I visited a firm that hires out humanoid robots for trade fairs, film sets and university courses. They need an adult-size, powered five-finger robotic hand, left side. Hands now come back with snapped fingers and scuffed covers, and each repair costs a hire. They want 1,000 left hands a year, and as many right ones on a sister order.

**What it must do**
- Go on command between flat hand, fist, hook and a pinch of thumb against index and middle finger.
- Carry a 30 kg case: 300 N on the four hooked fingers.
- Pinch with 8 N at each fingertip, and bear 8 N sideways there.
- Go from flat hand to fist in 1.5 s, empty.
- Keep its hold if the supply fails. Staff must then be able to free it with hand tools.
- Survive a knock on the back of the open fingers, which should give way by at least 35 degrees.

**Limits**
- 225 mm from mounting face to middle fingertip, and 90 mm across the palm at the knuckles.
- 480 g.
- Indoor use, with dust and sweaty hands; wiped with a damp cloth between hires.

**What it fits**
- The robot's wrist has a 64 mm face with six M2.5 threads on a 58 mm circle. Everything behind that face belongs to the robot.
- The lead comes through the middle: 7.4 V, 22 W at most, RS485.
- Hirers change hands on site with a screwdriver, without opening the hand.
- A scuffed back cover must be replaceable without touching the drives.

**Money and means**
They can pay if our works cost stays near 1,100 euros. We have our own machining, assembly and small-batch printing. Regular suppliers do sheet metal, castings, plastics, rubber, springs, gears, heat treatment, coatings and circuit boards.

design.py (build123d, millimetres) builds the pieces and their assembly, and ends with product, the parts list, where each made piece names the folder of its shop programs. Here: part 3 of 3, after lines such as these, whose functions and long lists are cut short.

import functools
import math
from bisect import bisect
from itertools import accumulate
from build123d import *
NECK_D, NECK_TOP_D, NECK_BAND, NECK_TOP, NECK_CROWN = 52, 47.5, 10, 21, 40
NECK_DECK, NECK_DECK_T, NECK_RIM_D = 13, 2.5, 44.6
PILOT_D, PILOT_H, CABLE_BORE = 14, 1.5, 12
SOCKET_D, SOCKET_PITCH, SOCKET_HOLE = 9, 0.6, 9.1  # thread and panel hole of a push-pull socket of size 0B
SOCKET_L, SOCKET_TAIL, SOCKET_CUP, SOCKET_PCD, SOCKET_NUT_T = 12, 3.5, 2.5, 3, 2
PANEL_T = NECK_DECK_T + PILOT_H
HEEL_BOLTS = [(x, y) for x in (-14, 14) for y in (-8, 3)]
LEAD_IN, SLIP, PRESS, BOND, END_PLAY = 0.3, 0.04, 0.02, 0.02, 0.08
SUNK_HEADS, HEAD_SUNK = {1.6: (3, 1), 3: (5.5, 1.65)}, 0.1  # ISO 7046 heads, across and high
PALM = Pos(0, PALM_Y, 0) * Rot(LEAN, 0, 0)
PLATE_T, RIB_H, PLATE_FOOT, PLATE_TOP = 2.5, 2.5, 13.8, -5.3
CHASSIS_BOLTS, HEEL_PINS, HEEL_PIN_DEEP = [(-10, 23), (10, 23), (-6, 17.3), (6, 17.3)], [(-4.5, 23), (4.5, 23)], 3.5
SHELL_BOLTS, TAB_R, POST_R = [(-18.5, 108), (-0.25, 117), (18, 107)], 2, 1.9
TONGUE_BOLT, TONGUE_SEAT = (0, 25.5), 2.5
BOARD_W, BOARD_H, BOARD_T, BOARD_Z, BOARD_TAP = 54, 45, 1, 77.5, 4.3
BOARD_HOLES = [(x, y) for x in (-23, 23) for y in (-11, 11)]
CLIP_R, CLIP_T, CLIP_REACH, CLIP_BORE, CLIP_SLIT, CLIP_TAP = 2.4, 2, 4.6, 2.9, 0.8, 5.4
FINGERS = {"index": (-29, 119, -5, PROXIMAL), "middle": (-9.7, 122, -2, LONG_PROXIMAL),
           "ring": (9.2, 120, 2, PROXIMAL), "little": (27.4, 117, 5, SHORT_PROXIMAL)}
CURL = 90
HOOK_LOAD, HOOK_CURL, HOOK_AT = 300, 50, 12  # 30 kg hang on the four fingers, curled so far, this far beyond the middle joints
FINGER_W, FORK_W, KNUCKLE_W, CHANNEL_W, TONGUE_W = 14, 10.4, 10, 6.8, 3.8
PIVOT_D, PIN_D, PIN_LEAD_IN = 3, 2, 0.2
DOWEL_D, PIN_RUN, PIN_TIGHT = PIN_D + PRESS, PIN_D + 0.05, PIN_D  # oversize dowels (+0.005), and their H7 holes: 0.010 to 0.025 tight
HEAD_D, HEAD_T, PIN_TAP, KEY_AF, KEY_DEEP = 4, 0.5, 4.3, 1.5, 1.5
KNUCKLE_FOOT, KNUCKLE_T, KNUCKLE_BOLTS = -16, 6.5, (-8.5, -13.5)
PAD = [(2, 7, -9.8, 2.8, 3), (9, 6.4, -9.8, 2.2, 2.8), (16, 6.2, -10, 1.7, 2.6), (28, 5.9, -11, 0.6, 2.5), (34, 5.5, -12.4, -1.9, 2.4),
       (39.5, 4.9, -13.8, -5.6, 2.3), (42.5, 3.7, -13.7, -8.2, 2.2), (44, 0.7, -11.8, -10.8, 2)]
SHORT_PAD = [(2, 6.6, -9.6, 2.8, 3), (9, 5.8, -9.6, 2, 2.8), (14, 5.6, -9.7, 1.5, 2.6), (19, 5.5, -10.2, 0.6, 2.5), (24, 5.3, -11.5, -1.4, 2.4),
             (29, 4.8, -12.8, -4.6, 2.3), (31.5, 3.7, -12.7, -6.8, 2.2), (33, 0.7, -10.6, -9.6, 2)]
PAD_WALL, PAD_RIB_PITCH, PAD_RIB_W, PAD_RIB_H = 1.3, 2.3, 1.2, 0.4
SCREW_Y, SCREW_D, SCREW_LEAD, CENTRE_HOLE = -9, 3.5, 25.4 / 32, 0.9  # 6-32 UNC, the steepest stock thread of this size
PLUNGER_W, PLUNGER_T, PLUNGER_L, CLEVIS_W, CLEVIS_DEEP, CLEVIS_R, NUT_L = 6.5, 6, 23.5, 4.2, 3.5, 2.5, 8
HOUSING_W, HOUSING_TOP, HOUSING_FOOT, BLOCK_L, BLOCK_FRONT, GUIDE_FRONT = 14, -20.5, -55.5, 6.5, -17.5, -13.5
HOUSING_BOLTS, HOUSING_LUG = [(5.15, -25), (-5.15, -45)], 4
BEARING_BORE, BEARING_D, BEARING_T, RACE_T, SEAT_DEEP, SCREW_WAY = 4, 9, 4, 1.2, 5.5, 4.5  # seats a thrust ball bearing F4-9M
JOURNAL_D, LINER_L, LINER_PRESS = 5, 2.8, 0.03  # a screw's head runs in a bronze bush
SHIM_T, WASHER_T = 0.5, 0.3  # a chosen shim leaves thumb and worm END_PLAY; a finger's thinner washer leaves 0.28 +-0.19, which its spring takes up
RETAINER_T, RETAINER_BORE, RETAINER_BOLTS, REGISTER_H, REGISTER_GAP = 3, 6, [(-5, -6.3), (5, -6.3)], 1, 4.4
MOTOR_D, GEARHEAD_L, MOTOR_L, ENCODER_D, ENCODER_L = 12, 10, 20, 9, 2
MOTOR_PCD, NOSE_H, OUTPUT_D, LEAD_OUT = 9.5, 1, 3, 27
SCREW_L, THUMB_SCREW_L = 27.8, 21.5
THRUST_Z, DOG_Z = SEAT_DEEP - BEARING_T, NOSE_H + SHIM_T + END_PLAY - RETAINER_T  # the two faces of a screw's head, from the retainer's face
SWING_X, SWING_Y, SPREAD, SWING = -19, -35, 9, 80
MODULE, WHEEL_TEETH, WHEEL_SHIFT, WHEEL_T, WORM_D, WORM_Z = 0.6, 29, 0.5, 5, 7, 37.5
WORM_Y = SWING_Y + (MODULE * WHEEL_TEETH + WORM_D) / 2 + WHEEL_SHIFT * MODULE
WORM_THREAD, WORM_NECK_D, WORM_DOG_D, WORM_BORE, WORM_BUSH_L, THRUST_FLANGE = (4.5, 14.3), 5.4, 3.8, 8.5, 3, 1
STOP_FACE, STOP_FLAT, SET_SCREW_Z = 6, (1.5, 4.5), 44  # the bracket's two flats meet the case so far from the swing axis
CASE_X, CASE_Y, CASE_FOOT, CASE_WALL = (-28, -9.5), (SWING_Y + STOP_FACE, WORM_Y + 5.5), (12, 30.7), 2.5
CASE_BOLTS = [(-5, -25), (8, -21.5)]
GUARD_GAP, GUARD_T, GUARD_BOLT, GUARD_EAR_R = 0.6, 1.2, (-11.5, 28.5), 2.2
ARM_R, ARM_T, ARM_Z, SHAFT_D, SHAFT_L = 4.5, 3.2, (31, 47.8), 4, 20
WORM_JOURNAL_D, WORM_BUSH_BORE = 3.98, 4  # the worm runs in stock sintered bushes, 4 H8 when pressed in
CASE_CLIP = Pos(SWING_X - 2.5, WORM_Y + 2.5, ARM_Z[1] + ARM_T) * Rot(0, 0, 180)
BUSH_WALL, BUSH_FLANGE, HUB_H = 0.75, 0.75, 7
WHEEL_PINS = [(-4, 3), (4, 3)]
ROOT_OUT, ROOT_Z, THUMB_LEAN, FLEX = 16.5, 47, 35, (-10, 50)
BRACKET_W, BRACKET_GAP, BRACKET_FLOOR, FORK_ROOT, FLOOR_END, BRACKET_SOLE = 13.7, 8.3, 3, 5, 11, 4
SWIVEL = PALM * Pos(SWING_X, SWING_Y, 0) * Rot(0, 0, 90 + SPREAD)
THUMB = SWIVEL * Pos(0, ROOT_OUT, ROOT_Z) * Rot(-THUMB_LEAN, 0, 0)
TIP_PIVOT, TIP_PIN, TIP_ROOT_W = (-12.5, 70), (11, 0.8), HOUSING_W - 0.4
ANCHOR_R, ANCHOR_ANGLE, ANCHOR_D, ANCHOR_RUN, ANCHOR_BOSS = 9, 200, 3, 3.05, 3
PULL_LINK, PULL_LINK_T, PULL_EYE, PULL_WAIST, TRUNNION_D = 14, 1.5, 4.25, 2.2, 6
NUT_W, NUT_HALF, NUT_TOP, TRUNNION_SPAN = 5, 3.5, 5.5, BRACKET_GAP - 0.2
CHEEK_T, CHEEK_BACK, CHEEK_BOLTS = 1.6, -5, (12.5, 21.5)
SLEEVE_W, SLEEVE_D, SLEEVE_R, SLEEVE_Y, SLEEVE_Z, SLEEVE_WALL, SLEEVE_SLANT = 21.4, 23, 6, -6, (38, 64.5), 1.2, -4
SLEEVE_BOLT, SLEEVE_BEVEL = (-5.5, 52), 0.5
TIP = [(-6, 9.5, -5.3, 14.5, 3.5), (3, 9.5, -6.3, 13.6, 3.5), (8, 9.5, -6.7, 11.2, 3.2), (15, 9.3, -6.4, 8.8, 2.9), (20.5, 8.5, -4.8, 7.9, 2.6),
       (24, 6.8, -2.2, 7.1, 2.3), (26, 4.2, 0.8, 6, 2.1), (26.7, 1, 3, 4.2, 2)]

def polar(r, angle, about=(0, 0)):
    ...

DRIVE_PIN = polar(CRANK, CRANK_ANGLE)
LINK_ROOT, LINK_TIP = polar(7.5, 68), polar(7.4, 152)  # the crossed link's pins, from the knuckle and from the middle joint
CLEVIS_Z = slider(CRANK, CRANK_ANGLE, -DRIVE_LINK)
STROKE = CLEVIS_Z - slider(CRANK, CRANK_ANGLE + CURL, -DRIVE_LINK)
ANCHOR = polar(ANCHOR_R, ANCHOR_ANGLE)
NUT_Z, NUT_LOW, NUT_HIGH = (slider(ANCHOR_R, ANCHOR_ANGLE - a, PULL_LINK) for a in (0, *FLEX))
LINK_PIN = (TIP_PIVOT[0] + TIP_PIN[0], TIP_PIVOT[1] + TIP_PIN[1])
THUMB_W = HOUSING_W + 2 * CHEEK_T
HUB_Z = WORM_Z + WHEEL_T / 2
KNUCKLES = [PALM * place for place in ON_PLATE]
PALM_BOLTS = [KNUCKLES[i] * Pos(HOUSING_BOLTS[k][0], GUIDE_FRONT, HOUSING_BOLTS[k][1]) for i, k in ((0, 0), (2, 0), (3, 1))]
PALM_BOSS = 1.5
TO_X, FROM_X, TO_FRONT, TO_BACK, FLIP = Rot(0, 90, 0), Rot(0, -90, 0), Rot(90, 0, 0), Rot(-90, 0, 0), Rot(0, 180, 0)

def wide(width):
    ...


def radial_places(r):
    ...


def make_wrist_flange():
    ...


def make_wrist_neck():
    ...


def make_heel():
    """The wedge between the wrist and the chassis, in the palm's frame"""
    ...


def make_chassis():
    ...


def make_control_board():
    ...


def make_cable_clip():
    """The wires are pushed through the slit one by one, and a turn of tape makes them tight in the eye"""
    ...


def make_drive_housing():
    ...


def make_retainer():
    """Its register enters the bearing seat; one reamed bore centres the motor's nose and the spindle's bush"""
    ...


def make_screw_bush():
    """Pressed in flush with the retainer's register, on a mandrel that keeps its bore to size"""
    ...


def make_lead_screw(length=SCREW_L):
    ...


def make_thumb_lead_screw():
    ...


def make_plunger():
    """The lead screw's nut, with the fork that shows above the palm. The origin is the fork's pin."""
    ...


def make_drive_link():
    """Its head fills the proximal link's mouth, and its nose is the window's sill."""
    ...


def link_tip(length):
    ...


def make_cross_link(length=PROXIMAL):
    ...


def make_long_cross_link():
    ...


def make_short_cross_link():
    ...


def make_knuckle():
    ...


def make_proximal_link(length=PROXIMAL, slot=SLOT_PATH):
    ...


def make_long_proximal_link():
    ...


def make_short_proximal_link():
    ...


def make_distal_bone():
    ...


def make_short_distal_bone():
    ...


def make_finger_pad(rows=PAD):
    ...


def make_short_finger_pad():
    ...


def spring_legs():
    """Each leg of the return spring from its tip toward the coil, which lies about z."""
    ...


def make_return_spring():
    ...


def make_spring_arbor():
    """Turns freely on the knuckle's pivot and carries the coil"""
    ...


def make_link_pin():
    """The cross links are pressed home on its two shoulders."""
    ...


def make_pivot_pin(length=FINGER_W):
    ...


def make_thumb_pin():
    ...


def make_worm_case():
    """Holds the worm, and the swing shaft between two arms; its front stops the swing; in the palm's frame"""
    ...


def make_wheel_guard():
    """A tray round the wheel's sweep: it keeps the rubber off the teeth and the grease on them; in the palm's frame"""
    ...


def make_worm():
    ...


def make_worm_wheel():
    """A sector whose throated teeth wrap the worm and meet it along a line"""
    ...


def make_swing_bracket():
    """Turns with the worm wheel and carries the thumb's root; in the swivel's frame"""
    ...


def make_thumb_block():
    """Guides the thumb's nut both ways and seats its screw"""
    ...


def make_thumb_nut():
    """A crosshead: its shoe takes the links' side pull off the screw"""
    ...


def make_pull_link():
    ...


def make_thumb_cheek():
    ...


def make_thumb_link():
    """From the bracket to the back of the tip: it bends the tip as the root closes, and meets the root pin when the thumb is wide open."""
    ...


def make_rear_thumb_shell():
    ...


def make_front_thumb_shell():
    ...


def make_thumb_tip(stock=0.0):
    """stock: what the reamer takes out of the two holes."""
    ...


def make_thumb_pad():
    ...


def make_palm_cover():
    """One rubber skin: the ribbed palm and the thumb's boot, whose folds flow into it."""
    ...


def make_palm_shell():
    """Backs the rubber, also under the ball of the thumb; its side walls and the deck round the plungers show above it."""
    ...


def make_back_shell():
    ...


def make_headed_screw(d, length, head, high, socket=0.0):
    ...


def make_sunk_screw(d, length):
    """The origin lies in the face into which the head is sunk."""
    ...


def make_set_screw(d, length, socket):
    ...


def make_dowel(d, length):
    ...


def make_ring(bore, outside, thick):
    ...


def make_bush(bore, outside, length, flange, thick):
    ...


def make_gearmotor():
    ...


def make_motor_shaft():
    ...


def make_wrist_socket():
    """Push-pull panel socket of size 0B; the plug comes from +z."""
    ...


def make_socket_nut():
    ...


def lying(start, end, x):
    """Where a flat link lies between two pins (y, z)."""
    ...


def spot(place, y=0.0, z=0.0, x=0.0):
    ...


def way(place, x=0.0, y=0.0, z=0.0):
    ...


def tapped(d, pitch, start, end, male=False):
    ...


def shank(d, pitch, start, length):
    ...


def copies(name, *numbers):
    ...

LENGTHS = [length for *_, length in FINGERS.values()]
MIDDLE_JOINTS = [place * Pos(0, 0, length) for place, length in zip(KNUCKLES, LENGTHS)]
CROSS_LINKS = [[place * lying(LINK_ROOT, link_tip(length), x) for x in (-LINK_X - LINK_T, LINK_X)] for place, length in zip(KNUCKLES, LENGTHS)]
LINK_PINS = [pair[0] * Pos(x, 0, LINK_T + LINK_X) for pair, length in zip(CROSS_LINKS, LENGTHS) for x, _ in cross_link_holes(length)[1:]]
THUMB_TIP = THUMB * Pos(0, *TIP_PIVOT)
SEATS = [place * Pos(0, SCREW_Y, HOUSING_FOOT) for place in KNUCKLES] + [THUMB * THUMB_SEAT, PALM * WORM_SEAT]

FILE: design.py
MOTORS = [seat * Pos(0, 0, -RETAINER_T) * Rot(0, 0, turn) for seat, turn in zip(SEATS, (0, 0, 0, 0, 60, 180))]
BEARINGS = [seat * Pos(0, 0, THRUST_Z) for seat in SEATS[:5]]
PIVOTS = [(place, FINGER_W) for place in KNUCKLES + MIDDLE_JOINTS + [THUMB * Pos(0, *LINK_PIN)]] + [(THUMB, THUMB_W), (THUMB_TIP, THUMB_W)]
BOARD = PALM * Location(Plane((0, RIB_H, BOARD_Z), x_dir=(-1, 0, 0), z_dir=(0, 1, 0)))
SOCKET = Pos(0, 0, NECK_DECK + PILOT_H) * FLIP
SIDE_VIEW = Location(Plane.YZ)
BOTH_SIDES = ((1, TO_X), (-1, FROM_X))
CHEEK_SEATS = [THUMB * Pos(side * THUMB_W / 2, SCREW_Y, z) * turn for side, turn in BOTH_SIDES for z in CHEEK_BOLTS[::-1]]
CLIPS = [CHEEK_SEATS[0] * Rot(0, 0, 90), PALM * CASE_CLIP]

if __name__ == "__main__":
    knuckle, housing, retainer, lead_screw, plunger = make_knuckle(), make_drive_housing(), make_retainer(), make_lead_screw(), make_plunger()
    proximal, bone, pad, spring, link_pin = make_proximal_link(), make_distal_bone(), make_finger_pad(), make_return_spring(), make_link_pin()
    cross_link, long_cross_link, short_cross_link, clip = make_cross_link(), make_long_cross_link(), make_short_cross_link(), make_cable_clip()
    drive_link, pull_link, cheek, pivot_pin, thumb_pin = make_drive_link(), make_pull_link(), make_thumb_cheek(), make_pivot_pin(), make_thumb_pin()
    motor, shaft, screw_bush, arbor = make_gearmotor(), make_motor_shaft(), make_screw_bush(), make_spring_arbor()
    washer, thumb_shim = (make_ring(OUTPUT_D + 0.1, JOURNAL_D - 0.1, thick) for thick in (WASHER_T, SHIM_T))
    shaft_race, housing_race = make_ring(BEARING_BORE, BEARING_D - 0.2, RACE_T), make_ring(BEARING_BORE + 0.2, BEARING_D, BEARING_T - RACE_T)
    bush, worm_bush = make_bush(SHAFT_D + SLIP, SHAFT_D + 2 * BUSH_WALL, 4, 9.5, BUSH_FLANGE), make_bush(WORM_BUSH_BORE, RETAINER_BORE, WORM_BUSH_L, 8, THRUST_FLANGE)
    short_dowel, dowel, long_dowel = make_dowel(DOWEL_D, 6), make_dowel(DOWEL_D, 10), make_dowel(DOWEL_D, 12)
    end_screw, pan_screw, post_screw = make_headed_screw(1.6, 3, HEAD_D, HEAD_T), make_headed_screw(2, 4, 4, 1.6), make_headed_screw(2, 8, 3.5, 1.3)
    cap_screw, neck_screw = make_headed_screw(2, 6, 3.8, 2, 1.5), make_headed_screw(3, 8, 5.5, 3, 2.5)
    motor_screw, knuckle_screw, case_screw = make_sunk_screw(1.6, 5), make_headed_screw(2, 10, 3.8, 2, 1.5), make_sunk_screw(3, 12)
    sleeve_screw, wrist_screw, chassis_screw = make_sunk_screw(1.6, 4), make_sunk_screw(3, 6), make_sunk_screw(3, 10)
    assembly = Compound(children=[
        make_wrist_flange(),  # Wrist flange-1
        make_wrist_neck(),  # Wrist neck-1
        SOCKET * make_wrist_socket(),  # Wrist socket-1
        SOCKET * make_socket_nut(),  # Socket nut-1
        *[place * wrist_screw for place in radial_places(NECK_D / 2)],  # Wrist screw
        PALM * make_heel(),  # Heel-1

        *[Pos(*at, NECK_DECK - NECK_DECK_T) * FLIP * neck_screw for at in HEEL_BOLTS],  # Neck screw
        *[PALM * Pos(x, -PLATE_T - HEEL_PIN_DEEP, z) * TO_BACK * short_dowel for x, z in HEEL_PINS],  # Heel pin
        PALM * make_chassis(),  # Chassis-1
        *[PALM * Pos(x, RIB_H, z) * TO_BACK * chassis_screw for x, z in CHASSIS_BOLTS],  # Chassis screw
        BOARD * make_control_board(),  # Control board-1
        *[BOARD * Pos(*at, BOARD_T) * pan_screw for at in BOARD_HOLES],  # Board screw
        *[place * knuckle for place in KNUCKLES],  # Knuckle
        *[place * Pos(0, KNUCKLE_T, z) * TO_BACK * knuckle_screw for place in KNUCKLES for z in KNUCKLE_BOLTS],  # Knuckle screw
        *[place * housing for place in KNUCKLES],  # Drive housing
        *[place * Pos(x, 0, z) * TO_BACK * cap_screw for place in KNUCKLES for x, z in HOUSING_BOLTS],  # Housing screw
        *[seat * retainer for seat in SEATS],  # Retainer
        *[seat * Pos(*at, -RETAINER_T) * FLIP * cap_screw for seat in SEATS for at in RETAINER_BOLTS],  # Retainer screw
        *[place * motor for place in MOTORS[:4]],  # Gearmotor
        *[place * motor for place in MOTORS[4:]],  # Thumb gearmotor
        *[seat * Pos(0, 0, -RETAINER_T) * shaft for seat in SEATS[:4]],  # Motor shaft
        *[seat * Pos(0, 0, -RETAINER_T) * shaft for seat in SEATS[4:]],  # Thumb motor shaft
        *[seat * Pos(x, 0, 0) * motor_screw for seat in SEATS for x in wide(MOTOR_PCD)],  # Motor screw
        *[seat * Pos(0, 0, NOSE_H - RETAINER_T) * washer for seat in SEATS[:4]],  # Thrust washer
        SEATS[4] * Pos(0, 0, NOSE_H - RETAINER_T) * thumb_shim,  # Thumb shim-1
        *[seat * Pos(0, 0, REGISTER_H) * FLIP * screw_bush for seat in SEATS[:5]],  # Screw bush
        *[place * shaft_race for place in BEARINGS],  # Bearing shaft race
        *[place * Pos(0, 0, RACE_T) * housing_race for place in BEARINGS],  # Bearing housing race
        *[seat * lead_screw for seat in SEATS[:4]],  # Lead screw
        *[place * Pos(0, SCREW_Y, CLEVIS_Z) * plunger for place in KNUCKLES],  # Plunger
        *[place * Pos(-3, SCREW_Y, CLEVIS_Z) * TO_X * short_dowel for place in KNUCKLES],  # Clevis pin
        *[place * lying((SCREW_Y, CLEVIS_Z), DRIVE_PIN, 0) * drive_link for place in KNUCKLES],  # Drive link
        *[place * Pos(-6, *DRIVE_PIN) * TO_X * long_dowel for place in KNUCKLES],  # Drive pin
        *[place * proximal for place in KNUCKLES[::2]],  # Proximal link
        KNUCKLES[1] * make_long_proximal_link(),  # Long proximal link-1
        KNUCKLES[3] * make_short_proximal_link(),  # Short proximal link-1
        *[place * cross_link for place in CROSS_LINKS[0] + CROSS_LINKS[2]],  # Cross link
        *[place * long_cross_link for place in CROSS_LINKS[1]],  # Long cross link
        *[place * short_cross_link for place in CROSS_LINKS[3]],  # Short cross link
        *[place * Pos(-KNUCKLE_W / 2, *LINK_ROOT) * TO_X * dowel for place in KNUCKLES],  # Anchor pin
        *[place * SIDE_VIEW * spring for place in KNUCKLES],  # Return spring
        *[place * FROM_X * arbor for place in KNUCKLES],  # Spring arbor
        *[place * link_pin for place in LINK_PINS],  # Link pin
        *[place * bone for place in MIDDLE_JOINTS[:3]],  # Distal bone
        *[place * pad for place in MIDDLE_JOINTS[:3]],  # Finger pad
        MIDDLE_JOINTS[3] * make_short_distal_bone(),  # Short distal bone-1
        MIDDLE_JOINTS[3] * make_short_finger_pad(),  # Short finger pad-1
        *[place * Pos(-width / 2, 0, 0) * TO_X * pivot_pin for place, width in PIVOTS[:-2]],  # Pivot pin
        *[place * Pos(-width / 2, 0, 0) * TO_X * thumb_pin for place, width in PIVOTS[-2:]],  # Thumb pin
        *[place * Pos(width / 2, 0, 0) * TO_X * end_screw for place, width in PIVOTS],  # End screw
        PALM * make_worm_case(),  # Worm case-1
        *[PALM * Pos(*at, CASE_FOOT[1]) * case_screw for at in CASE_BOLTS],  # Case screw
        SEATS[5] * make_worm(),  # Worm-1
        PALM * Pos(CASE_X[0] + CASE_WALL, WORM_Y, WORM_Z) * TO_X * worm_bush,  # Worm bush-1
        SEATS[5] * Pos(0, 0, REGISTER_H) * worm_bush,  # Worm bush-2
        SEATS[5] * Pos(0, 0, REGISTER_H + THRUST_FLANGE) * make_ring(SHAFT_D + 0.1, 7.9, SHIM_T),  # Worm shim-1
        PALM * make_wheel_guard(),  # Wheel guard-1
        PALM * Pos(GUARD_BOLT[0], CASE_Y[0] - GUARD_T, GUARD_BOLT[1]) * TO_FRONT * pan_screw,  # Guard screw-1
        SWIVEL * Pos(0, 0, ARM_Z[0] + ARM_T) * bush,  # Swing bush-1
        SWIVEL * Pos(0, 0, ARM_Z[1]) * FLIP * bush,  # Swing bush-2
        SWIVEL * Pos(0, 0, ARM_Z[0]) * make_dowel(SHAFT_D, SHAFT_L),  # Swing shaft-1
        SWIVEL * Pos(0, 0, WORM_Z) * make_worm_wheel(),  # Worm wheel-1
        *[SWIVEL * Pos(*at, WORM_Z - WHEEL_T / 2 + 0.3) * dowel for at in WHEEL_PINS],  # Wheel pin
        SWIVEL * make_swing_bracket(),  # Swing bracket-1
        SWIVEL * Pos(-SHAFT_D / 2 - 4, 0, SET_SCREW_Z) * FROM_X * make_set_screw(2.5, 4, 1.3),  # Set screw-1
        THUMB * Pos(-6, *ANCHOR) * TO_X * make_dowel(ANCHOR_D + PRESS, 12),  # Bracket pin-1
        THUMB * make_thumb_block(),  # Thumb block-1
        SEATS[4] * make_thumb_lead_screw(),  # Thumb lead screw-1
        THUMB * Pos(0, SCREW_Y, NUT_Z) * make_thumb_nut(),  # Thumb nut-1
        *[THUMB * lying(ANCHOR, (SCREW_Y, NUT_Z), x - PULL_LINK_T / 2) * pull_link for x in wide((NUT_W + BRACKET_GAP) / 2)],  # Pull link
        *[THUMB * Pos(x - CHEEK_T / 2, 0, 0) * SIDE_VIEW * cheek for x in wide(THUMB_W - CHEEK_T)[::-1]],  # Thumb cheek
        *[place * pan_screw for place in CHEEK_SEATS[1:]],  # Cheek screw
        *[place * clip for place in CLIPS],  # Cable clip
        *[place * Pos(0, 0, CLIP_T) * cap_screw for place in CLIPS],  # Clip screw
        THUMB * SIDE_VIEW * make_thumb_link(),  # Thumb link-1
        THUMB_TIP * make_thumb_tip(),  # Thumb tip-1
        THUMB_TIP * make_thumb_pad(),  # Thumb pad-1
        THUMB * make_rear_thumb_shell(),  # Rear thumb shell-1
        THUMB * make_front_thumb_shell(),  # Front thumb shell-1
        *[THUMB * Pos(side * SLEEVE_W / 2, *SLEEVE_BOLT) * turn * sleeve_screw for side, turn in BOTH_SIDES],  # Sleeve screw
        make_back_shell(),  # Back shell-1
        *[PALM * Pos(x, -PLATE_T, z) * TO_FRONT * post_screw for x, z in SHELL_BOLTS],  # Post screw
        make_palm_shell(),  # Palm shell-1
        *[place * TO_FRONT * Pos(0, 0, PALM_BOSS) * cap_screw for place in PALM_BOLTS],  # Shell screw
        PALM * Pos(TONGUE_BOLT[0], RIB_H + TONGUE_SEAT, TONGUE_BOLT[1]) * TO_BACK * cap_screw,  # Shell screw-4
        make_palm_cover(),  # Palm cover-1
    ])

    ALU, HARD_ALU, BLACK, DARK, RUBBER = "aluminium 6061-T6", "aluminium 7075-T6", "black anodised", "#222428 plastic", "#2a2c31 rubber"
    made = {"Wrist flange": (ALU, BLACK), "Wrist neck": (ALU, BLACK), "Heel": (ALU, BLACK), "Chassis": (HARD_ALU, BLACK), "Knuckle": (HARD_ALU, BLACK),
            "Drive housing": (ALU, BLACK), "Retainer": (ALU, "aluminium"), "Drive link": (HARD_ALU, BLACK), "Worm case": (HARD_ALU, "aluminium"),
            "Swing bracket": (HARD_ALU, BLACK), "Thumb block": (ALU, BLACK), "Thumb cheek": (HARD_ALU, BLACK), "Thumb link": (HARD_ALU, BLACK),
            "Plunger": ("brass C360", "brass"), "Worm": ("stainless steel 420", "stainless steel"), "Spring arbor": ("acetal (POM)", "black plastic"),
            **dict.fromkeys(["Worm wheel", "Thumb nut", "Screw bush"], ("phosphor bronze", "bronze")),
            "Return spring": ("spring steel", "blackened steel"), "Control board": ("FR4", "green plastic"),
            "Back shell": ("PC-ABS", "white paint"), "Palm shell": ("PC-ABS", DARK), **dict.fromkeys(["Rear thumb shell", "Front thumb shell"], ("PC-ABS", "#383b42 paint")),
            **dict.fromkeys(["Lead screw", "Thumb lead screw", "Pivot pin", "Thumb pin", "Link pin"], ("stainless steel 303", "stainless steel")),
            **dict.fromkeys(["Cross link", "Long cross link", "Short cross link", "Pull link"], ("stainless spring steel 301", "stainless steel")),
            **dict.fromkeys(["Proximal link", "Long proximal link", "Short proximal link"], ("aluminium A380", "#222428 paint")),
            **dict.fromkeys(["Distal bone", "Short distal bone", "Thumb tip"], ("PA6-GF30", DARK)), **dict.fromkeys(["Cable clip", "Wheel guard"], ("PA12", DARK)),
            **dict.fromkeys(["Finger pad", "Short finger pad", "Thumb pad", "Palm cover"], ("silicone", RUBBER))}
    pieces = {name: {"folder": name.lower().replace(" ", "_"), "material": material, "finish": finish} for name, (material, finish) in made.items()}
    for name, length in (("Lead screw", SCREW_L), ("Thumb lead screw", THUMB_SCREW_L)):
        pieces[name]["threads"] = [tapped(SCREW_D, SCREW_LEAD, (0, 0, length), (0, 0, BLOCK_L), True)]
    pieces["Plunger"]["threads"] = [tapped(SCREW_D, SCREW_LEAD, (0, 0, -PLUNGER_L), (0, 0, NUT_L - PLUNGER_L))]
    pieces["Thumb nut"]["threads"] = [tapped(SCREW_D, SCREW_LEAD, (0, 0, NUT_TOP), (0, 0, -NUT_HALF))]
    # The 12 x 20 motor has 3.4 ohms and 3.15 mN m/A, and runs free at 22,000 rpm; two planetary stages pass 80%.
    GEARMOTOR = ("coreless planetary gear motor 12 x 32 mm, 7.4 V, {}:1, {} rpm without load, {} N m rated at 0.6 A and {} rpm, "
                 "{} N m peak at 1.15 A, with encoder and lead")
    for case, output, data in (("Gearmotor", "Motor shaft", (17, 1300, 0.024, 950, 0.048)), ("Thumb gearmotor", "Thumb motor shaft", (35, 630, 0.05, 460, 0.098))):
        pieces[case] = {"bought": GEARMOTOR.format(*data), "material": "steel", "finish": "blackened steel", "grams": 17,
                        "threads": [tapped(1.6, 0.35, (*polar(MOTOR_PCD / 2, a), 0), (*polar(MOTOR_PCD / 2, a), -3)) for a in range(0, 360, 60)]}
        pieces[output] = {"bought": GEARMOTOR.format(*data), "material": "steel", "finish": "steel", "grams": 0.4}
    UNITS = {n: [f"Gearmotor-{n}", f"Motor shaft-{n}"] for n in (1, 2, 3, 4)} | {4 + n: [f"Thumb gearmotor-{n}", f"Thumb motor shaft-{n}"] for n in (1, 2)}
    BEARING = "thrust ball bearing F4-9M, grooved, 4 x 9 x 4, 940 N dynamic, 640 N static"
    CONNECTOR = "circular push-pull connector, size 0B, 4 pins, panel socket, rear mount, 30 V, 7 A"
    # Screws that go into metal get threadlocker; lead screws, guides, pins and the worm get grease.
    for name, d, pitch, length in (("Wrist", 3, 0.5, 6), ("Chassis", 3, 0.5, 10), ("Case", 3, 0.5, 12), ("Motor", 1.6, 0.35, 5), ("Sleeve", 1.6, 0.35, 4)):
        pieces[f"{name} screw"] = {"bought": f"countersunk cross screw ISO 7046 M{d} x {length}, class 8.8", "material": "steel", "finish": "blackened steel",
                                   "threads": shank(d, pitch, SUNK_HEADS[d][1] + HEAD_SUNK, length + HEAD_SUNK)}
    pieces |= {
        "End screw": {"bought": "wafer head cross screw M1.6 x 3, head 4 x 0.5", "material": "stainless steel", "finish": "stainless steel", "threads": shank(1.6, 0.35, 0, 3)},
        "Post screw": {"bought": "thread-forming pan head screw for plastics 2 x 8", "material": "steel", "finish": "blackened steel", "threads": shank(2, -0.9, 0, 8)},
        "Neck screw": {"bought": "ISO4762 M3x8"}, "Knuckle screw": {"bought": "ISO4762 M2x10"},
        "Swing shaft": {"bought": "ISO2338 4x20"}, "Set screw": {"bought": "ISO4026 M2.5x4"},
        **{name: {"bought": "ISO4762 M2x6"} for name in ("Housing screw", "Retainer screw", "Shell screw", "Clip screw")},
        **{name: {"bought": "ISO7045 M2x4"} for name in ("Board screw", "Cheek screw", "Guard screw")},
        **{f"{name} pin": {"bought": f"hardened oversize dowel pin {d + PRESS:g} x {length}, +0.005/0, steel", "material": "hardened bearing steel 100Cr6", "finish": "steel"}
           for d, lengths in ((PIN_D, dict(Clevis=6, Heel=6, Anchor=10, Wheel=10, Drive=12)), (ANCHOR_D, dict(Bracket=12))) for name, length in lengths.items()},
        "Bearing shaft race": {"bought": BEARING, "material": "bearing steel 100Cr6", "finish": "steel", "grams": 0.4},
        "Bearing housing race": {"bought": BEARING, "material": "bearing steel 100Cr6", "finish": "steel", "grams": 0.7},
        "Thrust washer": {"bought": f"shim ring 3 x 5 x {WASHER_T}", "material": "hardened spring steel", "finish": "steel", "grams": 0.03},
        **{f"{name} shim": {"bought": f"shim ring {size} x {SHIM_T}, chosen at assembly from 0.25 to 0.75 in steps of 0.05 for an end play of 0.05 to 0.10",
                            "material": "hardened spring steel", "finish": "steel", "grams": grams} for name, size, grams in (("Thumb", "3 x 5", 0.05), ("Worm", "4 x 8", 0.15))},
        "Swing bush": {"bought": "flanged plain bush 4 x 5.5 x 4, flange 9.5, plastic", "material": "filled pa6 with solid lubricant", "finish": "dark grey plastic", "grams": 0.12},
        "Worm bush": {"bought": "flanged sintered bush 4 x 6 x 3, flange 8 x 1", "material": "sintered bronze", "finish": "bronze", "grams": 0.45},
        "Wrist socket": {"bought": CONNECTOR, "material": "brass, nickel plated", "finish": "nickel", "grams": 4.5,
                         "threads": [tapped(SOCKET_D, SOCKET_PITCH, (0, 0, 0), (0, 0, SOCKET_L), True)]},
        "Socket nut": {"bought": f"panel nut M{SOCKET_D} x {SOCKET_PITCH}", "material": "brass, nickel plated", "finish": "nickel", "grams": 0.7,
                       "threads": [tapped(SOCKET_D, SOCKET_PITCH, (0, 0, PANEL_T), (0, 0, PANEL_T + SOCKET_NUT_T))]}}

    bodies, joins, joints, loops, couples, stops, springs, drives, tools, hooked, order = {"palm": ["Chassis-1"]}, [], [], [], [], [], [], [], [], [], []

    def hinge(name, on, moves, place, at=(0, 0), **more):
        joints.append({"name": name, "type": "hinge", "on": on, "moves": moves, "at": spot(place, *at), "axis": way(place, x=1), **more})

    def put(what, place, travel, **direction):
        return {"put": [what] if isinstance(what, str) else what, "from": way(place, **direction), "travel": travel}

    def pinned(pin, screw, place):
        return [put(pin, place, 20, x=-1), put(f"End screw-{screw}", place, 4, x=1)]

    def motor_steps(n, *liners):
        """The motor is screwed to its retainer aside, bush and washer go into the bore, and the retainer then shuts the bearing seat."""
        seat = SEATS[n - 1]
        return [{"group": f"motor {n}", "steps": [{"put": UNITS[n]}, put(f"Retainer-{n}", seat, 10, z=1), put(copies("Motor screw", 2 * n - 1, 2 * n), seat, 10, z=1),
                                                  *[put(liner, seat, 10, z=1) for liner in liners]]},
                put(f"@motor {n}", seat, 20, z=-1), put(copies("Retainer screw", 2 * n - 1, 2 * n), seat, 40, z=-1)]

    def screw_drive(n, name, on, screw, nut, washer, ends, place, travel):
        """A lead screw and its nut; gives the steps that fit them. A grip pulls the head onto the ball bearing, opening pushes it onto the washer."""
        races = [f"Bearing shaft race-{n}", f"Bearing housing race-{n}"]
        bodies[f"{name} screw"], bodies[f"{name} nut"] = [screw, UNITS[n][1], races[0]], [nut]
        joins.append([races[0], screw, "glue"])  # retaining compound
        joins.append([f"Screw bush-{n}", f"Retainer-{n}", "press"])
        line = {"on": on, "at": spot(SEATS[n - 1]), "axis": way(place, z=1)}
        joints.append({"name": f"{name} screw", "type": "hinge", "moves": f"{name} screw", **line})
        joints.append({"name": f"{name} stroke", "type": "slide", "moves": f"{name} nut", "range": travel, **line})
        couples.append({"follows": f"{name} screw", "drive": f"{name} stroke", "ratio": -360 / SCREW_LEAD, "between": [screw, nut]})
        stops.extend({"joint": f"{name} stroke", "at": end, "between": pair} for end, pair in zip(travel, ends))
        return [{"group": f"{name} spindle", "steps": [{"put": [screw]}, put(races, SEATS[n - 1], 32, z=1)]},
                put(f"@{name} spindle", SEATS[n - 1], 32, z=-1), *motor_steps(n, f"Screw bush-{n}", washer)]

    order += [{"put": ["Chassis-1"]}]
    kinds = [("Proximal link-1", copies("Cross link", 1, 2), "Distal bone-1", "Finger pad-1", PAD),
             ("Long proximal link-1", copies("Long cross link", 1, 2), "Distal bone-2", "Finger pad-2", PAD),
             ("Proximal link-2", copies("Cross link", 3, 4), "Distal bone-3", "Finger pad-3", PAD),
             ("Short proximal link-1", copies("Short cross link", 1, 2), "Short distal bone-1", "Short finger pad-1", SHORT_PAD)]
    for n, (name, place, length, (first, links, last, tip, rows)) in enumerate(zip(FINGERS, KNUCKLES, LENGTHS, kinds), 1):
        bodies[f"{name} proximal"] = [first, f"Return spring-{n}", f"Spring arbor-{n}", *copies("Pivot pin", n, n + 4), *copies("End screw", n, n + 4)]
        stay, link_pin = copies("Link pin", 2 * n - 1, 2 * n)
        bodies[f"{name} distal"], bodies[f"{name} cross links"] = [last, tip], [*links, stay, link_pin]
        bodies[f"{name} drive link"] = [f"Drive link-{n}", f"Drive pin-{n}", f"Clevis pin-{n}"]
        hinge(name, "palm", f"{name} proximal", place, range=[0, CURL])  # an empty fist ends with the pad on the palm, a few degrees sooner
        hinge(f"{name} middle joint", f"{name} proximal", f"{name} distal", place, (0, length))
        hinge(f"{name} cross links", "palm", f"{name} cross links", place, LINK_ROOT)
        spindle = screw_drive(n, name, "palm", f"Lead screw-{n}", f"Plunger-{n}", f"Thrust washer-{n}",
                              2 * [[f"Plunger-{n}", f"Drive housing-{n}"]], place, [-round(STROKE, 2), 0])
        hinge(f"{name} clevis", f"{name} nut", f"{name} drive link", place, (SCREW_Y, CLEVIS_Z))
        loops += [{"between": [f"{name} cross links", f"{name} distal"], "at": spot(place, *link_tip(length)), "axis": way(place, x=1)},
                  {"between": [f"{name} drive link", f"{name} proximal"], "at": spot(place, *DRIVE_PIN), "axis": way(place, x=1)}]
        joins += [[tip, last, "overmould"], *[[pin, link, "press"] for pin in (stay, link_pin) for link in links], [f"Anchor pin-{n}", f"Knuckle-{n}", "press"],
                  *[[f"{pin} pin-{n}", f"Drive link-{n}", "press"] for pin in ("Clevis", "Drive")]]
        # The spring gives 20 N mm open, four times the finger's own weight, and 37 N mm shut: 635 to 1155 MPa, under half its wire's strength.
        short_leg, long_leg = (spot(place * SIDE_VIEW * leg) for leg in spring_legs())
        springs.append({"copy": f"Return spring-{n}", "from": ["palm", short_leg], "to": [f"{name} proximal", long_leg]})
        # At a thread friction of 0.12 the screw pulls 71 N rated and 141 N for the moment of a pinch, on a lever of 9.1 mm open, 12 half shut and 7 shut.
        # The pad moves 118 mm a radian at most: it pinches with 11 to 16 N, and the screw locks and holds that without current.
        drives.append({"joint": name, "by": UNITS[n], "rated": 0.65, "peak": 1.28, "speed": 91})  # speeds are without load
        tools.append({"on": tip, "at": spot(place, rows[-3][2], length + rows[-3][0]), "payload_kg": 1})
        share = HOOK_LOAD / len(FINGERS)
        hooked += [{"on": last, "newtons": share, "way": way(place, y=1), "at": spot(place, rows[1][2] + PAD_WALL, length + HOOK_AT)},
                   {"joint": name, "newton_metres": round(share * (polar(length, HOOK_CURL)[1] + HOOK_AT) / 1000, 1)}]
        # Every pin is pressed on the bench, with the finger on its side; finger, drive link and plunger then go on and come off as one.
        order += [{"group": f"{name} finger", "steps": [
                      {"put": [last]}, {"put": [tip], "in_place": "poured"},
                      {"group": f"{name} link", "steps": [{"put": [links[0]]}, put([stay, link_pin], place, 5, x=1)]},
                      put(f"@{name} link", place, 15, x=-1), put(links[1], place, 10, x=1),
                      put(first, place, 50, y=0.35, z=-0.94),
                      {"group": f"{name} spring", "steps": [{"put": [f"Return spring-{n}"]}, put(f"Spring arbor-{n}", place, 10, x=1)]},
                      put(f"@{name} spring", place, 25, z=-1), put(f"Knuckle-{n}", place, 20, z=-1),
                      *pinned(f"Pivot pin-{n}", n, place), put(f"Anchor pin-{n}", place, 15, x=1), *pinned(f"Pivot pin-{n + 4}", n + 4, place),
                      {"group": f"{name} plunger", "steps": [{"put": [f"Plunger-{n}"]}, put(f"Drive link-{n}", place, 10, z=1), put(f"Clevis pin-{n}", place, 10, x=1)]},
                      put(f"@{name} plunger", place, 15, y=-0.6, z=-0.8), put(f"Drive pin-{n}", place, 15, x=1)]},
                  put(f"@{name} finger", place, 35, z=1), put(copies("Knuckle screw", 2 * n - 1, 2 * n), place, 15, y=1),
                  put(f"Drive housing-{n}", place, 20, y=-1), put(copies("Housing screw", 2 * n - 1, 2 * n), place, 10, y=1), *spindle]

    bodies["bracket"] = ["Swing bracket-1", "Worm wheel-1", "Swing shaft-1", "Set screw-1", "Bracket pin-1", *copies("Wheel pin", 1, 2)]
    bodies["worm"] = ["Worm-1", UNITS[6][1]]
    bodies["thumb"] = ["Thumb block-1", "Retainer-5", UNITS[5][0], "Rear thumb shell-1", "Front thumb shell-1", *copies("Cheek screw", 1, 2, 3), *copies("End screw", 10, 11),
                       "Cable clip-1", "Clip screw-1", *[c for name in ("Thumb cheek", "Thumb pin", "Sleeve screw") for c in copies(name, 1, 2)],
                       "Bearing housing race-5", "Thumb shim-1", "Screw bush-5", *[c for name in ("Motor screw", "Retainer screw") for c in copies(name, 9, 10)]]
    bodies["thumb tip"], bodies["thumb link"] = ["Thumb tip-1", "Thumb pad-1", "Pivot pin-9", "End screw-9"], ["Thumb link-1"]
    joints += [{"name": "thumb swing", "type": "hinge", "on": "palm", "moves": "bracket", "at": spot(SWIVEL, z=HUB_Z), "axis": way(SWIVEL, z=1), "range": [0, SWING]},
               {"name": "worm", "type": "hinge", "on": "palm", "moves": "worm", "at": spot(SEATS[5]), "axis": way(PALM, x=1)}]
    couples.append({"follows": "worm", "drive": "thumb swing", "ratio": WHEEL_TEETH, "between": ["Worm-1", "Worm wheel-1"]})
    stops += [{"joint": "thumb swing", "at": end, "between": ["Swing bracket-1", "Worm case-1"]} for end in (0, SWING)]
    hinge("thumb", "bracket", "thumb", THUMB, range=list(FLEX))
    hinge("thumb tip", "thumb", "thumb tip", THUMB, TIP_PIVOT)
    hinge("thumb link", "bracket", "thumb link", THUMB, ANCHOR)
    loops.append({"between": ["thumb link", "thumb tip"], "at": spot(THUMB, *LINK_PIN), "axis": way(THUMB, x=1)})
    spindle = screw_drive(5, "thumb", "thumb", "Thumb lead screw-1", "Thumb nut-1", "Thumb shim-1",
                          [["Thumb link-1", "Thumb pin-1"], ["Thumb nut-1", "Thumb block-1"]], THUMB, [round(z - NUT_Z, 2) for z in (NUT_LOW, NUT_HIGH)])
    for n in (1, 2):
        bodies[f"pull link {n}"] = [f"Pull link-{n}"]
        hinge(f"pull link {n}", "thumb nut", f"pull link {n}", THUMB, (SCREW_Y, NUT_Z))
        loops.append({"between": [f"pull link {n}", "bracket"], "at": spot(THUMB, *ANCHOR), "axis": way(THUMB, x=1)})
    # The thumb's screw pulls 148 and 290 N on a lever of 8.5 mm, 12 and 23 N at the pad; the worm gives 29:1 at 35%.
    # The nut's trunnions then bear 8 and 16 MPa, and 33 at rest in a power grip, which bends their roots with 12 MPa.
    # Three teeth of the wheel bear at a time, along 6 mm or more in all: 290 MPa rated and 410 at the peak.
    drives += [{"joint": "thumb", "by": UNITS[5], "rated": 1.25, "peak": 2.46, "speed": 55},
               {"joint": "thumb swing", "by": UNITS[6], "rated": 0.5, "peak": 0.99, "speed": 130}]
    tools.append({"on": "Thumb pad-1", "at": spot(THUMB_TIP, TIP[4][2], TIP[4][0]), "payload_kg": 1.2})
    joins += [["Thumb pad-1", "Thumb tip-1", "overmould"], ["Worm bush-2", "Retainer-6", "press"], *[[c, "Heel-1", "press"] for c in copies("Heel pin", 1, 2)],
              *[[c, "Worm case-1", "press"] for c in ("Worm bush-1", "Swing bush-1", "Swing bush-2")],
              *[[c, "Swing bracket-1", "press"] for c in ("Bracket pin-1", "Wheel pin-1", "Wheel pin-2")],
              *[[c, "Worm wheel-1", "press"] for c in copies("Wheel pin", 1, 2)]]
    UPRIGHT = Location()
    order += [
        {"group": "heel", "steps": [
            {"put": ["Worm case-1"]}, put("Worm bush-1", PALM, 35, x=1),
            {"put": ["Swing bush-1"], "path": [way(PALM, z=4), way(PALM, y=-15)]}, {"put": ["Swing bush-2"], "path": [way(PALM, z=-4), way(PALM, y=-15)]},
            {"group": "pinned heel", "steps": [{"put": ["Heel-1"]}, put(copies("Heel pin", 1, 2), PALM, 10, y=1)]},
            put("@pinned heel", PALM, 10, z=-1), put(copies("Case screw", 1, 2), PALM, 30, z=1), put("Worm-1", PALM, 45, x=1), put("Worm shim-1", PALM, 30, x=1),
            *motor_steps(6, "Worm bush-2"),
            {"group": "bracket", "steps": [{"put": ["Swing bracket-1"]}, put("Worm wheel-1", PALM, 10, z=-1), put(copies("Wheel pin", 1, 2), PALM, 15, z=-1)]},
            put("@bracket", PALM, 25, y=-1), *[put(copy, PALM, 25, z=1) for copy in ("Swing shaft-1", "Cable clip-2", "Clip screw-2")],
            put("Set screw-1", SWIVEL, 10, x=-1), put("Wheel guard-1", PALM, 25, y=-1), put("Guard screw-1", PALM, 15, y=-1)]},
        put("@heel", PALM, 45, y=-1), put(copies("Chassis screw", 1, 2, 3, 4), PALM, 15, y=1),
        put("Control board-1", PALM, 15, y=1), put(copies("Board screw", 1, 2, 3, 4), PALM, 10, y=1),
        put("Palm shell-1", UPRIGHT, 45, y=-1), put(copies("Shell screw", 1, 2, 3), PALM, 20, y=-1),
        {"group": "thumb", "steps": [
            {"put": ["Thumb nut-1"]}, put("Pull link-1", THUMB, 5, x=-1), put("Pull link-2", THUMB, 5, x=1), put("Thumb block-1", THUMB, 20, z=1), *spindle,
            put("Thumb cheek-1", THUMB, 10, x=1), *[put(f"{name}-1", THUMB, 10, x=1) for name in ("Cheek screw", "Cable clip", "Clip screw")],
            put("Thumb cheek-2", THUMB, 10, x=-1), put(copies("Cheek screw", 2, 3), THUMB, 10, x=-1),
            {"group": "thumb tip", "steps": [{"put": ["Thumb tip-1"]}, {"put": ["Thumb pad-1"], "in_place": "poured"}, put("Thumb link-1", THUMB, 15, y=1), *pinned("Pivot pin-9", 9, THUMB)]},
            put("@thumb tip", THUMB, 40, y=0.55, z=0.84), *pinned("Thumb pin-2", 11, THUMB)]},
        put("@thumb", THUMB, 25, z=1), put("Bracket pin-1", THUMB, 20, x=-1), *pinned("Thumb pin-1", 10, THUMB),
        put("Rear thumb shell-1", THUMB, 12, x=1), put("Sleeve screw-1", THUMB, 6, x=1), put("Front thumb shell-1", THUMB, 12, x=-1), put("Sleeve screw-2", THUMB, 6, x=-1),
        {"group": "neck", "steps": [{"put": ["Wrist neck-1"]}, put("Wrist socket-1", UPRIGHT, 25, z=1), put("Socket nut-1", UPRIGHT, 15, z=-1)]},
        put("@neck", UPRIGHT, 20, z=-1), put(copies("Neck screw", 1, 2, 3, 4), UPRIGHT, 25, z=-1),
        put("Wrist flange-1", UPRIGHT, 25, z=-1), *[put(f"Wrist screw-{n}", place, 10, z=1) for n, place in enumerate(radial_places(0), 1)],
        put("Back shell-1", PALM, 35, y=1), put(copies("Post screw", 1, 2, 3), PALM, 25, y=-1), put("Shell screw-4", PALM, 12, y=1),
        # The cover goes over the thumb first, then its cuff is stretched over the flange and its studs are pushed home
        put("Palm cover-1", UPRIGHT, 110, z=-1)]

    def motor_lead(n, after, holds=(), via=(26,), out=(1, 0), plain=""):
        """A motor's own six wires, from its rear to its socket on the board."""
        nets = [(f"M{n}A", "red", 1.15), (f"M{n}B", "black", 1.15), ("+3V3", "orange", 0.01), ("GND", "brown", 0.01), (f"E{n}A", "yellow", 0.01), (f"E{n}B", "white", 0.01)]
        contact = {"amps": 1.5, "mm2": 0.08}  # Pico-Clasp, on AWG28
        return {"name": f"Motor {n}", "after": after, "holds": dict(holds), "runs": [["motor", *via, "board"]],
                "ends": {"board": {"board": "Control board-1", "ref": f"J{n}", "keyed": "the motor's number is marked on its plug", **contact},
                         "motor": {"on": UNITS[n][0], "by": "lead", "at": spot(MOTORS[n - 1], MOTOR_D / 2 - 0.1, -LEAD_OUT), "out": way(MOTORS[n - 1], 0, *out)}},
                "wires": [[net, f"board.{k}", f"motor.{k}", f"AWG28 flex {plain or colour}", amps] for k, (net, colour, amps) in enumerate(nets, 1)]}

    def clipped(n):
        return {"by": f"Cable clip-{n}", "at": spot(CLIPS[n - 1], z=CLIP_R, x=CLIP_REACH), "along": way(CLIPS[n - 1], y=-1)}

    def led(place, *points):
        return [spot(place, y, z, x) for x, y, z in points]

    # Rails: VIN 7.4 V from the host through the wrist socket (7 A) to J7 (6.5 A), then the slow 7 A fuse F1 and reverse guard Q1 to VM; +3V3, 0.1 A, from U2.
    # Motors 1 to 4 (index to little), 5 (thumb) and 6 (swing) plug into J1 to J6 with their encoders; U3 to U8 switch a bridge of four MOSFETs each, limited to 1.15 A.
    # The controller shares out 3 A: the digits run in together, then tighten two at a time, and each screw keeps its force.
    # Should all five stand at their limit at once, the plugs, wires, copper and fuse bear the 5.9 A.
    # In a power grip the controller holds each finger to 0.7 A, 40 N in all, which keeps the thumb's bearing under its static rating.
    # Every axis is homed on a metal stop at 0.3 A and a tenth of its speed, on the host's command and with the hand empty; in use it halts short of its stops.
    # The screws and the worm lock themselves, so there are no brakes. The host's stop opens the hand or cuts VIN; a bus timeout puts the bridges to sleep.
    # A grip outlasts the power. To free it, roll the boot back and take out the thumb's root pin, with a 1.5 key and a driver: the thumb falls open.
    # The fingers stay locked: their screws cannot yet be wound back by hand.
    harnesses = [
        *[motor_lead(n, "Control board-1") for n in (1, 2, 3, 4)],
        motor_lead(5, "End screw-10", {"cheek": clipped(1), "case": clipped(2)},
                   [40, *led(THUMB, (5.2, -1.8, 53), (6.5, -1.5, 43)), "cheek", 51, *led(THUMB, (11.5, -2, 12), (12, -1, 3)), "case",
                    46, *led(PALM, (-30.5, -9, 53), (-29, 1.5, 56), (-30, 4.5, 70))], (0.6, 0.8), "black"),
        motor_lead(6, "Control board-1", {"side": {"by": "tape", "on": "Gearmotor-4", "at": spot(KNUCKLES[3], SCREW_Y, -65, 7.3), "along": way(PALM, y=1)}},
                   [24, *led(PALM, (21, -21, 49), (27, -16, 51)), "side", 40, *led(PALM, (28.5, 2.5, 55), (30, 4.5, 70))]),
        {"name": "Wrist", "after": "@neck",
         "ends": {"board": {"board": "Control board-1", "ref": "J7", "fitted_in_place": True},
                  "socket": {"on": "Wrist socket-1", "by": "solder", "after": "Wrist socket-1", "at": spot(SOCKET, z=-SOCKET_TAIL - SOCKET_CUP), "out": [0, 0, 1],
                             "pins": {str(k + 1): led(SOCKET, (*polar(SOCKET_PCD / 2, 45 + 90 * k), -SOCKET_TAIL - SOCKET_CUP))[0] for k in range(4)}}},
         "runs": [{"via": ["socket", 40, *led(PALM, (-1, -11, 28), (-1, -3, 30.5), (0, 5, 39)), "board"], "cover": "twisted"}],
         "wires": [["VIN", "board.4", "socket.1", "AWG22 PTFE red", 5.9], ["GND", "board.3", "socket.3", "AWG22 PTFE black", 5.9],
                   ["BUS_A", "board.2", "socket.2", "AWG26 PTFE white", 0.05], ["BUS_B", "board.1", "socket.4", "AWG26 PTFE blue", 0.05]]}]

    def curled(angle, names=FINGERS):
        return dict.fromkeys(names, angle)

    product = {
        "name": "Five-finger bionic hand, left",
        "yearly": 1000,  # left hands; as many right ones are made
        "pieces": pieces, "bodies": bodies, "joins": joins, "joints": joints, "loops": loops, "couples": couples, "stops": stops, "springs": springs,
        "drives": drives, "tools": tools, "order": order, "harnesses": harnesses,
        # The swing first draws out the boot's folds; its silicone then stretches a fifth at 80 degrees, and a third with the thumb opened right back.
        "slings": [["Palm cover-1", "palm", "thumb"]],
        "show": [{"move": move, "seconds": seconds} for move, seconds in (
            (curled(78), 1), (curled(0), 1), ({"thumb swing": 76}, 0.8),
            ({"index": 36, "middle": 41, **curled(72, ["ring", "little"]), "thumb": 16}, 1), ({"index": 39, "middle": 44}, 0.7),
            ({**curled(0), "thumb": 0}, 1), ({"thumb swing": 0}, 0.8))],
        "stands": False, "mounted": ["Wrist flange-1"],
        "spec": {"grams": 480, "volts": 7.4, "watts": 22,
                 "loads": [*hooked, {"on": "Chassis-1", "newtons": HOOK_LOAD, "way": [0, 0, 1]}, {"on": "Finger pad-2", "newtons": 8, "way": [1, 0, 0], "at": tools[1]["at"]}]},
        "tolerances": {"together": [["Swing bracket", "Worm wheel"]]},  # clamped on the swing shaft, both are reamed for their two pins in one go
    }
